**Kick-off: 8U desktop two-post open rack**

Small offices, studios and test benches want a few pieces of 19-inch equipment on a desk, open to the air and reachable from front and rear. The user sits close and looks down on the panels.

**Fits**
- EIA-310, eight units of 44.45 mm, with holes at 6.35, 22.225 and 38.1 mm in each. Columns 465.1 ± 1.6 mm apart, opening at least 450 mm, panels 482.6 mm wide.
- Standard cage nuts: 9.5 ± 0.1 mm square holes in panel 1.7 to 2.7 mm thick, coating included.
- One M6 earth lead must serve all the frame's metalwork.

**Loads**
- 50 kg of equipment up to 290 mm deep, centre of mass at half depth.
- No tipping on a 10° slope in any direction: empty, with all 50 kg in the top two units, or with only eight patch panels, 30 mm deep and 1 kg each.
- A 200 N sideways push at the top unit of the full rack leaves no permanent bend.
- People drag it by hand: allow a 150 N pull at the base.

**Size and delivery**
- Frame at most 460 mm high and 330 mm deep; mass at most 3 kg.
- Ships in our parcel carton, 550 × 160 × 120 mm inside. The user puts it together with one common hand tool.

**Surroundings**
- Dry rooms. It must grip a desk without marking it, and look right beside black equipment.

**Volume and making**
- 3,000 a year. We are a general metalwork firm with machining, welding, tube work, cutting, pressing, folding and finishing. Moulders, foundries, extruders and hardware stockists are within reach.

# The design

## What the load does to a frame with two posts

Equipment hangs behind the posts by its front ears, so the frame is a cantilever. At the limit, 50 kg hangs with its centre 145 mm behind the post faces. Each side then carries 50 × 9.81 / 2 = 245 N. The worst place is the top two units. I hold stresses to 120 MPa in mild steel.

Three other cases shape the frame: tipping backward with a high load, tipping forward with shallow panels, and a sideways push on posts that stand free at the top.

## Leaning the posts back

Upright posts are the obvious layout. On the same feet, with the first unit's lower edge in the same place, eight 30 mm panels would put the centre of mass only about 18 mm behind the front pads and 210 mm up, and the rack would tip forward at about 5°. Moving upright posts back cures that, but leaves the feet sticking out in front of the panels.

I lean the posts back 10° instead. The panels turn up toward the seated user, and the same load sits 43 mm behind the front pads and 205 mm up, which tips at 12°.

The lean has two costs. A high load moves back, and the equipment's rear end drops. A device 290 mm deep drops 290 × sin 10° = 50 mm. The first unit therefore starts 63 mm above the desk, which leaves the device about 13 mm clear.

## Feet long enough for a top-heavy rack

With all 50 kg in the top two units, its centre of mass is 207 mm behind the datum where the post face line meets the foot's underside, and 344 mm above the desk. A 10° slope needs the rear pads 207 + 344 × tan 10° = 268 mm back. I put them at 269 mm, on feet 293 mm long. The frame's own weight, lower and further forward, adds a little margin.

## Five pieces for a narrow carton

A welded side frame would save screws, but it would measure about 414 × 293 mm, and the carton is 160 mm wide. A one-piece base fails the same way. So the frame comes apart into two posts, two foot brackets and one crossmember.

A second crossmember above the top unit would brace the posts. One as deep as the lower one, 52 mm, would bring the height to 465 mm, over the limit. A shallower one would fit, but adds a piece and more screws. It isn't in the model yet, and without it the posts are too weak sideways when part of the rack is empty; the weak spot below stays open until that is mended.

## Sheet thickness

The cage nuts nearly settle this. Sheet of 1.5 mm with 0.06 mm of powder on each face is 1.62 mm, too thin for them, and 3 mm is too thick. A 3 mm frame would also weigh about 3.4 kg. I use 2 mm DC01 steel throughout, 2.12 mm when coated. Aluminium of the same thickness would bend three times as far.

## Posts that are stiff front to back

Each post is a G-section: a 24 mm front flange for the equipment, a 32 mm deep web, and a 10 mm wide back with a returning lip. Through a square hole its section modulus is about 890 mm³. The moment at the upper bracket screw is 245 N × 180 mm = 44 N m, so the stress is about 50 MPa.

Back and lip are one open, round hem, because no press-brake punch fits behind a square lip that narrow. The square holes are punched at 9.6 mm and close to about 9.5 mm under powder. A 3 mm round hole marks the lower boundary of each unit.

## Foot brackets as gussets

Each bracket is an L. Its wall stands outside the post and its 26 mm floor flange turns inward, ending level with the edge of the equipment opening. The wall is 102 mm high at the post, to take two screws 60 mm apart, and slopes to 53 mm at the rear, where the bending fades.

The floor flange is the tighter spot. The rear pad pushes up with 245 × 191 / 253 = 185 N, 12 mm from the middle of the wall's thickness. Spread over a strip about 40 mm wide, that gives 185 × 12 / (40 × 2² / 6) = 83 MPa.

## A crossmember that sets width and squareness

A flat strip would space the posts, but a 150 N pull at its middle would stress it to about 500 MPa. Folding both long edges back 14 mm brings that to about 86 MPa. The folded part is 449 mm long and sits between the posts; flat ends lie on the post faces. Screws centred on its height let it fit either way up.

## Joints for one screwdriver

Loose nuts would need a second tool, so M5 clinch nuts are pressed into the posts from inside, where the screws pull them against the sheet. Eight M5 × 12 countersunk screws join the frame.

Plain clearance holes would let the posts swing before the screws bear. Cones centre themselves and leave no such play. Each countersink is 9.4 mm across on a 7 mm hole, which keeps a 0.8 mm land instead of a knife edge. Countersinks and threads stay free of powder, so the screws also connect the five steel pieces electrically. A 6.4 mm hole in a bare patch of each post web takes the M6 earth bolt.

At the rating, the most loaded bracket screw sees about 0.8 kN, roughly an eighth of what an M5 class 8.8 screw shears at.

## Making 3,000 a year

The posts carry 48 square holes per rack, so they are turret-punched, one hit per hole, then folded. This asks for webs of at least one sheet thickness between holes, and nut holes at least 7.5 mm from an edge.

Brackets and crossmember have few holes and free outlines, so they are laser-cut and folded, then countersunk. One bracket blank, folded in opposite directions, serves both hands. The crossmember needs reliefs where its folds stop. All five pieces are deburred and powder coated black, the posts after their nuts are in.

Screws, clinch nuts and push-in rubber feet are bought. The feet have 22 mm pads, 6 mm high, and snap into 7 mm holes.

## Putting it together

The user pushes two rubber feet into each bracket, sets each post inside its bracket and starts two screws from outside. The crossmember goes on the front with two screws at each end. All eight are tightened on a flat surface, so the cones pull the frame square.

## Check against the brief

- **Hole pattern and cage nuts:** met as drawn, with 24 holes per post, 9.5 mm square once coated, in 2.12 mm of coated sheet.
- **Columns and opening:** to be tested. An error of 0.03 mm across a 31 mm screw pair moves a post top by 0.03 / 31 × 376 = 0.36 mm. Four such errors combine to about 0.7 mm, inside the 1.6 mm allowed. The opening, drawn at 451 mm, stays only just above 450 mm.
- **50 kg:** not met yet. Posts and floor flanges stay under 120 MPa by the sums above, but these leave out the local pull of a heavy device's lower screws on the front flange. With all 50 kg in one two-unit device, each lower screw pulls with about 0.4 kN, 16 mm from the middle of the web's thickness. Spread over a strip about 40 mm wide, that gives 400 × 16 / (40 × 2² / 6) = 240 MPa. The flange must be stiffened, or such devices held at the rear too, before release.
- **10° slope:** met. The worst case is top-heavy, at about 11.5° with the frame's weight counted; the shallow panels tip at 12°, and the empty frame at about 30°.
- **Sideways push, full rack:** to be tested. The 200 N push asks up to 200 × 391 / (2 × 31) = 1.3 kN of a crossmember screw, against an estimated 2.4 kN before it slips. The devices' ears must tie the posts together.
- **Weak spot:** with the lower half filled with 25 kg, a shove on one bare post at the top unit can reach 163 N before the rack tips. That gives 163 × 166 / 158 = 171 MPa, over my limit and close to the 200 MPa or so at which I expect this sheet to yield. A shallow crossmember over the top unit would share the shove between both posts and about halve the stress; it must be sized and added before release.
- **150 N pull at the base:** not met yet. The crossmember sees 86 MPa at its middle, but a sideways pull on the end of a foot has a lever of about 280 mm on its flat ends. These are 41 mm high between the reliefs, so the full pull would ask about 150 × 280 / (41 × 2² / 6) = 1,500 MPa of them. The pads' grip and the devices can take only part of that, so the crossmember and its corners must be made stiffer before release.
- **Height, depth, mass:** met, at 414 mm, 293 mm and about 2.3 kg.
- **Carton:** met. The steel stacks to about 483 × 116 × 76 mm before wrapping.
- **One tool:** met for the frame, with a cross-head screwdriver; the earth bolt's nut needs a second tool. To mend that, each post web must get a pressed-in M6 nut, which isn't in the model yet, and the bolt a cross recess that fits the same screwdriver.
- **Earthing:** to be tested, by resistance from each piece to the earth hole.
- **Grip and marking:** to be tested on common desk finishes.
- **Dry rooms:** met, with powder on the steel and zinc on the screws; dry air hardly rusts the small bare seats and patches.
- **Appearance:** met, black powder, screws and feet; bare steel shows only in the small patch at each earth hole and a hairline ring round each screw head.

design.py (build123d, millimetres) builds the pieces and their assembly, and ends with product, the parts list, where each made piece names the folder of its shop programs. Its other words: bodies: what moves as one, the first standing still; joins: how the copies of a body hold; order: each copy with the way it comes from, and how far; carries: the load of its use; yearly: how many are made in a year; spec: the ratings, loads, sizes and flows of such a product.

FILE: design.py
"""8U desktop two-post open rack: five folded steel pieces, eight screws in clinch nuts, and four rubber feet."""
from math import cos, radians, sin, tan

from build123d import *


# EIA-310, 19-inch posts
U = 44.45
UNITS = 8
UNIT_HOLES = (6.35, 22.225, 38.1)
COLUMNS = 465.1
OPENING = 451  # 450 at least
PANEL = 482.6
SQUARE = 9.6  # cage nut hole, 9.5 once coated

# Sheet and frame
T = 2
BEND_R = 1.5
OUTER_R = BEND_R + T
WIDTH = 503  # over the brackets
LEAN = 10  # the posts lean back over the feet
RISE = 57  # of the first unit above the underside of the brackets
RIGHT, LEFT = 1, -1

# Frame joints. Each head centres in a countersink that is left bare of powder: the cones square the posts,
# carry the shear without play, and bond the five steel pieces through the nuts
THREAD, PITCH = 5, 0.8  # ISO metric M5, tightened to 3 N m
SEAT_D, SEAT_HOLE = 9.4, 7  # 90 degrees, for DIN 965 heads; the wide hole leaves a land of 0.8

# Screw, DIN 965 M5 x 12
SCREW_LENGTH, HEAD_D, HEAD_H = 12, 9.2, 2.5
HEAD_RIM = HEAD_H - (HEAD_D - THREAD) / 2
HEAD_PROUD = HEAD_RIM - (SEAT_D - HEAD_D) / 2
DRIVE_D, DRIVE_W, DRIVE_DEPTH = 5, 1, 2.5

# Self-clinching nut M5, pressed into the bare post before coating
NUT_D, NUT_H, NUT_HOLE, NUT_SHANK = 8.7, 2, 6.4, 0.9

# Post; heights run along it from the lower boundary of the first unit
POST_X = WIDTH / 2 - T
POST_FACE = POST_X - OPENING / 2
POST_DEPTH = 32
POST_BACK = 10
HEM_R = POST_BACK / 2 - T  # back and lip are one open hem, as no brake punch fits behind a square lip
HEM_LEG = 8
HEM_START = POST_DEPTH - POST_BACK / 2
POST_CORNER_R = 1.5
POST_BOTTOM, POST_TOP = -49.5, UNITS * U + 0.5
COLUMN_IN = POST_X - COLUMNS / 2
SQUARES = [unit * U + hole for unit in range(UNITS) for hole in UNIT_HOLES]
MARK_D, MARK_IN = 3, 9
MARKS = [unit * U for unit in range(UNITS)]
CROSS_MIDDLE, CROSS_SCREW_SPAN, CROSS_SCREW_IN = -26.5, 31, 16  # for the crossmember
CROSS_SCREWS = (CROSS_MIDDLE - CROSS_SCREW_SPAN / 2, CROSS_MIDDLE + CROSS_SCREW_SPAN / 2)
SIDE_SCREWS = (-30, 30)
SIDE_SCREW_BACK = 12
EARTH_UP = 75  # hole in a bare patch of the web, for the M6 bolt of an earth lead
FACE_HOLES = [(CROSS_SCREW_IN, up) for up in CROSS_SCREWS]
WEB_HOLES = [(SIDE_SCREW_BACK, up) for up in (*SIDE_SCREWS, EARTH_UP)]

# Foot bracket; y runs from the foot of the post's face
BRACKET_LENGTH = 293
NOSE = 5  # ahead of the post's face
TAIL = NOSE - BRACKET_LENGTH
FLOOR_FLANGE = 26
WALL_HEIGHT = 102
CORNER_R = 6
FOOT_IN = FLOOR_FLANGE / 2
FOOT_PLACES = (-16, -269)
SIN, COS, TAN = (f(radians(LEAN)) for f in (sin, cos, tan))
PEAK = NOSE - (WALL_HEIGHT - OUTER_R) * TAN
WALL_CORNERS = [(PEAK, WALL_HEIGHT), (TAIL, WALL_HEIGHT - (PEAK - TAIL) * TAN)]
WALL_HOLES = [(-RISE * TAN - up * SIN - SIDE_SCREW_BACK * COS, RISE + up * COS - SIDE_SCREW_BACK * SIN) for up in SIDE_SCREWS]

# Crossmember; it fits either way up
CROSS_HEIGHT = 52
CROSS_FLANGE = 14
CROSS_FLANGE_LENGTH = OPENING - 2
CROSS_HOLES = [(hand * (POST_X - CROSS_SCREW_IN), up - CROSS_MIDDLE) for hand in (LEFT, RIGHT) for up in CROSS_SCREWS]
CROSS_CORNER_R = 2
RELIEF_W, RELIEF_DEPTH = T, OUTER_R + T  # bend reliefs

# Push-in rubber foot, 70 Shore A
PAD_D, SOLE_D, PAD_H, PAD_R = 22, 20, 6, 1
STEM_D, NECK = 7, T + 0.4  # the neck clears the thickest coated sheet
BARB_D, BARB_TIP_D, BARB_LAND, BARB_H = 8.5, 6, 0.6, 3
RECESS_D, RECESS_H = 10, 1.5
STEM_BORE = 3  # the stem is hollow, so that its barb can give way

# Rating: equipment 290 deep, its weight at half that depth
RATED_KG, LOAD_BACK = 50, 145
RATED_N = RATED_KG * 9.81


def make_post_right():
    """G-section post. Origin: its outer front corner, at the lower boundary of the first unit."""
    face = Plane.XZ
    web = Plane((0, 0, 0), x_dir=(0, -1, 0), z_dir=(-1, 0, 0))
    with BuildPart() as post:
        with BuildSketch(Plane.XY.offset(POST_BOTTOM)):
            with BuildLine():
                Line((-POST_BACK, HEM_LEG - HEM_START), (-POST_BACK, -HEM_START))
                CenterArc((-POST_BACK / 2, -HEM_START), POST_BACK / 2, 180, 180)
                FilletPolyline((0, -HEM_START), (0, 0), (-POST_FACE, 0), radius=OUTER_R)
                offset(amount=T, side=Side.LEFT)
            make_face()
        extrude(amount=POST_TOP - POST_BOTTOM)
        # Corners of the two free edges
        face_corners = post.edges().filter_by(Axis.Y).group_by(Axis.X)[0]
        lip_corners = post.edges().filter_by(Axis.X).group_by(Axis.Y)[0]
        fillet(face_corners + lip_corners, POST_CORNER_R)
        # Cage nut holes, unit marks and holes for the crossmember's nuts
        with BuildSketch(face):
            with Locations([(-COLUMN_IN, up) for up in SQUARES]):
                Rectangle(SQUARE, SQUARE)
            with Locations([(-MARK_IN, up) for up in MARKS]):
                Circle(MARK_D / 2)
            with Locations([(-inward, up) for inward, up in FACE_HOLES]):
                Circle(NUT_HOLE / 2)
        extrude(amount=T, mode=Mode.SUBTRACT)
        # Holes for the bracket's nuts and the earth bolt
        with BuildSketch(web):
            with Locations(WEB_HOLES):
                Circle(NUT_HOLE / 2)
        extrude(amount=T, mode=Mode.SUBTRACT)
    return post.part


def make_post_left():
    return mirror(make_post_right(), Plane.YZ)


def make_foot_bracket_right():
    """L-section foot with a sloping wall. Origin: its outer lower edge, under the post's face."""
    with BuildPart() as bracket:
        with BuildSketch(Plane.XZ.offset(-NOSE)):
            with BuildLine():
                flange = Line((-FLOOR_FLANGE, 0), (-OUTER_R, 0))
                JernArc(flange @ 1, flange % 1, OUTER_R, 90)
                offset(amount=T, side=Side.LEFT)
            make_face()
        extrude(amount=BRACKET_LENGTH)
        fillet(bracket.edges().filter_by(Axis.Z).group_by(Axis.X)[0], CORNER_R)
        # Wall: its front edge leans with the post, and its top edge is square to that
        with BuildSketch(Plane.YZ) as wall:
            Polygon((NOSE, OUTER_R), *WALL_CORNERS, (TAIL, OUTER_R), align=None)
            fillet(wall.vertices().sort_by(Axis.Y)[-2:], CORNER_R)
        extrude(amount=-T)
        with Locations(Plane.YZ), Locations(WALL_HOLES):
            CounterSinkHole(SEAT_HOLE / 2, SEAT_D / 2, depth=T, counter_sink_angle=90)
        # Holes for the rubber feet
        with Locations([(-FOOT_IN, y, T) for y in FOOT_PLACES]):
            Hole(STEM_D / 2, depth=T)
    return bracket.part


def make_foot_bracket_left():
    return mirror(make_foot_bracket_right(), Plane.YZ)


def make_crossmember():
    """Shallow channel with flat ends. Origin: the middle of its front face."""
    edge = CROSS_HEIGHT / 2
    with BuildPart() as cross:
        with BuildSketch(Plane.YZ):
            with BuildLine():
                FilletPolyline((-CROSS_FLANGE, -edge), (0, -edge), (0, edge), (-CROSS_FLANGE, edge), radius=OUTER_R)
                offset(amount=T, side=Side.LEFT)
            make_face()
        extrude(amount=CROSS_FLANGE_LENGTH / 2, both=True)
        fillet(cross.edges().filter_by(Axis.Z).group_by(Axis.Y)[0], CROSS_CORNER_R)
        # Ends that lie on the posts, parted from the flanges by reliefs
        with BuildSketch(Plane.XZ):
            RectangleRounded(PANEL, CROSS_HEIGHT, CROSS_CORNER_R)
            Rectangle(CROSS_FLANGE_LENGTH, CROSS_HEIGHT, mode=Mode.SUBTRACT)
            with GridLocations(CROSS_FLANGE_LENGTH + RELIEF_W, CROSS_HEIGHT, 2, 2):
                SlotOverall(2 * RELIEF_DEPTH, RELIEF_W, rotation=90, mode=Mode.SUBTRACT)
        extrude(amount=T)
        with Locations([Pos(x, 0, z) * Rot(-90, 0, 0) for x, z in CROSS_HOLES]):
            CounterSinkHole(SEAT_HOLE / 2, SEAT_D / 2, depth=T, counter_sink_angle=90)
    return cross.part


def make_rubber_foot():
    """Pad with a barbed stem. Origin: the middle of the shoulder that bears under the sheet."""
    with BuildPart() as foot:
        with BuildSketch(Plane.XZ) as half:
            Polygon((RECESS_D / 2, -PAD_H), (SOLE_D / 2, -PAD_H), (PAD_D / 2, 0), (STEM_D / 2, 0), (STEM_D / 2, NECK),
                    (BARB_D / 2, NECK), (BARB_D / 2, NECK + BARB_LAND), (BARB_TIP_D / 2, NECK + BARB_H), (STEM_BORE / 2, NECK + BARB_H),
                    (STEM_BORE / 2, RECESS_H - PAD_H), (RECESS_D / 2 - RECESS_H, RECESS_H - PAD_H), align=None)
            fillet(half.vertices().group_by(Axis.Y)[0], PAD_R)
        revolve(axis=Axis.Z)
    return foot.part


def make_screw():
    """Countersunk screw with a cross recess. Origin: the middle of the top of its head."""
    with BuildPart() as screw:
        with BuildSketch(Plane.XZ):
            Polygon((0, 0), (0, -SCREW_LENGTH), (THREAD / 2, -SCREW_LENGTH), (THREAD / 2, -HEAD_H),
                    (HEAD_D / 2, -HEAD_RIM), (HEAD_D / 2, 0), align=None)
        revolve(axis=Axis.Z)
        chamfer(screw.edges().sort_by(Axis.Z)[0], 0.75 * PITCH)
        for plane in (Plane.XZ, Plane.YZ):
            with BuildSketch(plane):
                Polygon((DRIVE_D / 2, 0), (-DRIVE_D / 2, 0), (-DRIVE_W, -DRIVE_DEPTH), (DRIVE_W, -DRIVE_DEPTH), align=None)
            extrude(amount=DRIVE_W / 2, both=True, mode=Mode.SUBTRACT)
    return screw.part


def make_clinch_nut():
    """Origin: the middle of the shoulder that bears on the sheet."""
    with BuildPart() as nut:
        for diameter, height in ((NUT_D, NUT_H), (NUT_HOLE, -NUT_SHANK)):
            with BuildSketch():
                Circle(diameter / 2)
            extrude(amount=height)
        Hole(THREAD / 2)
    return nut.part


# The plane of the posts' faces, from the middle of the first unit's lower boundary
FACE = Pos(0, -RISE * TAN, PAD_H + RISE) * Rot(LEAN, 0, 0)

if __name__ == "__main__":
    screw, nut, foot = make_screw(), make_clinch_nut(), make_rubber_foot()
    assembly = Compound(children=[
        Pos(-WIDTH / 2, 0, PAD_H) * make_foot_bracket_left(),  # Foot bracket left-1
        Pos(WIDTH / 2, 0, PAD_H) * make_foot_bracket_right(),  # Foot bracket right-1
        FACE * Pos(-POST_X, 0, 0) * make_post_left(),  # Post left-1
        FACE * Pos(POST_X, 0, 0) * make_post_right(),  # Post right-1
        FACE * Pos(0, T, CROSS_MIDDLE) * make_crossmember(),  # Crossmember-1
        *[Pos(hand * (WIDTH / 2 - FOOT_IN), y, PAD_H) * foot for hand in (LEFT, RIGHT) for y in FOOT_PLACES],  # Rubber foot
        *[FACE * Pos(hand * (POST_X - T), -SIDE_SCREW_BACK, up) * Rot(0, -hand * 90, 0) * nut for hand in (LEFT, RIGHT) for up in SIDE_SCREWS],  # Clinch nut
        *[FACE * Pos(x, -T, CROSS_MIDDLE + z) * Rot(90, 0, 0) * nut for x, z in CROSS_HOLES],  # Clinch nut
        *[Pos(hand * (WIDTH / 2 + HEAD_PROUD), y, PAD_H + z) * Rot(0, hand * 90, 0) * screw for hand in (LEFT, RIGHT) for y, z in WALL_HOLES],  # Screw
        *[FACE * Pos(x, T + HEAD_PROUD, CROSS_MIDDLE + z) * Rot(-90, 0, 0) * screw for x, z in CROSS_HOLES],  # Screw
    ])


def steel(folder):
    return {"folder": folder, "material": "steel DC01", "finish": "black paint"}  # black powder coat


product = {
    "name": "8U desktop two-post open rack",
    "yearly": 3000,
    # The 20 cage nuts and equipment screws that ship loose in a bag are left out
    "pieces": {
        "Foot bracket left": steel("foot_bracket_left"),
        "Foot bracket right": steel("foot_bracket_right"),
        "Post left": steel("post_left"),
        "Post right": steel("post_right"),
        "Crossmember": steel("crossmember"),
        "Rubber foot": {"bought": f"push-in rubber bumper {PAD_D} x {PAD_H}, for hole {STEM_D} in sheet {T}, 70 Shore A",
                        "material": "rubber EPDM", "finish": "black rubber"},
        "Clinch nut": {"bought": f"CLINCH M{THREAD}", "finish": "black paint"},
        "Screw": {"bought": f"countersunk screw DIN 965 M{THREAD}x{SCREW_LENGTH}, class 8.8, black zinc, with locking patch",
                  "material": "bolt steel 23MnB4", "finish": "blackened steel",
                  "threads": [{"male": True, "d": THREAD, "pitch": PITCH, "from": [0, 0, -HEAD_H], "to": [0, 0, -SCREW_LENGTH]}]},
    },
    "bodies": {"frame": ["Foot bracket left-1"]},
    "joins": [
        ["Rubber foot-1", "Foot bracket left-1", "snap"],
        ["Rubber foot-2", "Foot bracket left-1", "snap"],
        ["Rubber foot-3", "Foot bracket right-1", "snap"],
        ["Rubber foot-4", "Foot bracket right-1", "snap"],
        *[[f"Clinch nut-{n}", "Post left-1", "press"] for n in (1, 2, 5, 6)],
        *[[f"Clinch nut-{n}", "Post right-1", "press"] for n in (3, 4, 7, 8)],
    ],
    "order": [
        {"group": "left post", "steps": [
            {"put": ["Post left-1"]},
            {"put": ["Clinch nut-1", "Clinch nut-2"], "from": [1, 0, 0], "travel": 30},
            {"put": ["Clinch nut-5", "Clinch nut-6"], "from": [0, -COS, -SIN], "travel": 40},
        ]},
        {"group": "right post", "steps": [
            {"put": ["Post right-1"]},
            {"put": ["Clinch nut-3", "Clinch nut-4"], "from": [-1, 0, 0], "travel": 30},
            {"put": ["Clinch nut-7", "Clinch nut-8"], "from": [0, -COS, -SIN], "travel": 40},
        ]},
        {"put": ["Foot bracket left-1"]},
        {"put": ["Rubber foot-1", "Rubber foot-2"], "from": [0, 0, -1], "travel": 15},
        {"put": ["@left post"], "from": [0, -SIN, COS], "travel": 120},
        {"put": ["Screw-1", "Screw-2"], "from": [-1, 0, 0], "travel": 20},
        {"put": ["Crossmember-1"], "from": [0, COS, SIN], "travel": 30},
        {"put": ["Screw-5", "Screw-6"], "from": [0, COS, SIN], "travel": 20},
        {"group": "right side", "steps": [
            {"put": ["Foot bracket right-1"]},
            {"put": ["Rubber foot-3", "Rubber foot-4"], "from": [0, 0, -1], "travel": 15},
            {"put": ["@right post"], "from": [0, -SIN, COS], "travel": 120},
            {"put": ["Screw-3", "Screw-4"], "from": [1, 0, 0], "travel": 20},
        ]},
        {"put": ["@right side"], "from": [0, -COS, -SIN], "travel": 40},
        {"put": ["Screw-7", "Screw-8"], "from": [0, COS, SIN], "travel": 20},
    ],
    "carries": [{"on": ["Post left-1", "Post right-1"], "newtons": round(RATED_N)}],
    "spec": {
        "size": [WIDTH, BRACKET_LENGTH, 414],
        "grams": 2300,
        "rated_kg": RATED_KG,
        # The equipment's weight, as one force on each post from its centre of mass
        "loads": [{"on": name, "newtons": round(RATED_N / 2), "way": [0, 0, -1], "at": (FACE * Pos(hand * COLUMNS / 2, -LOAD_BACK, UNITS * U / 2)).position}
                  for name, hand in (("Post left-1", LEFT), ("Post right-1", RIGHT))],
        "mates": [["Post left-1", "rack 19 posts"]],
    },
}
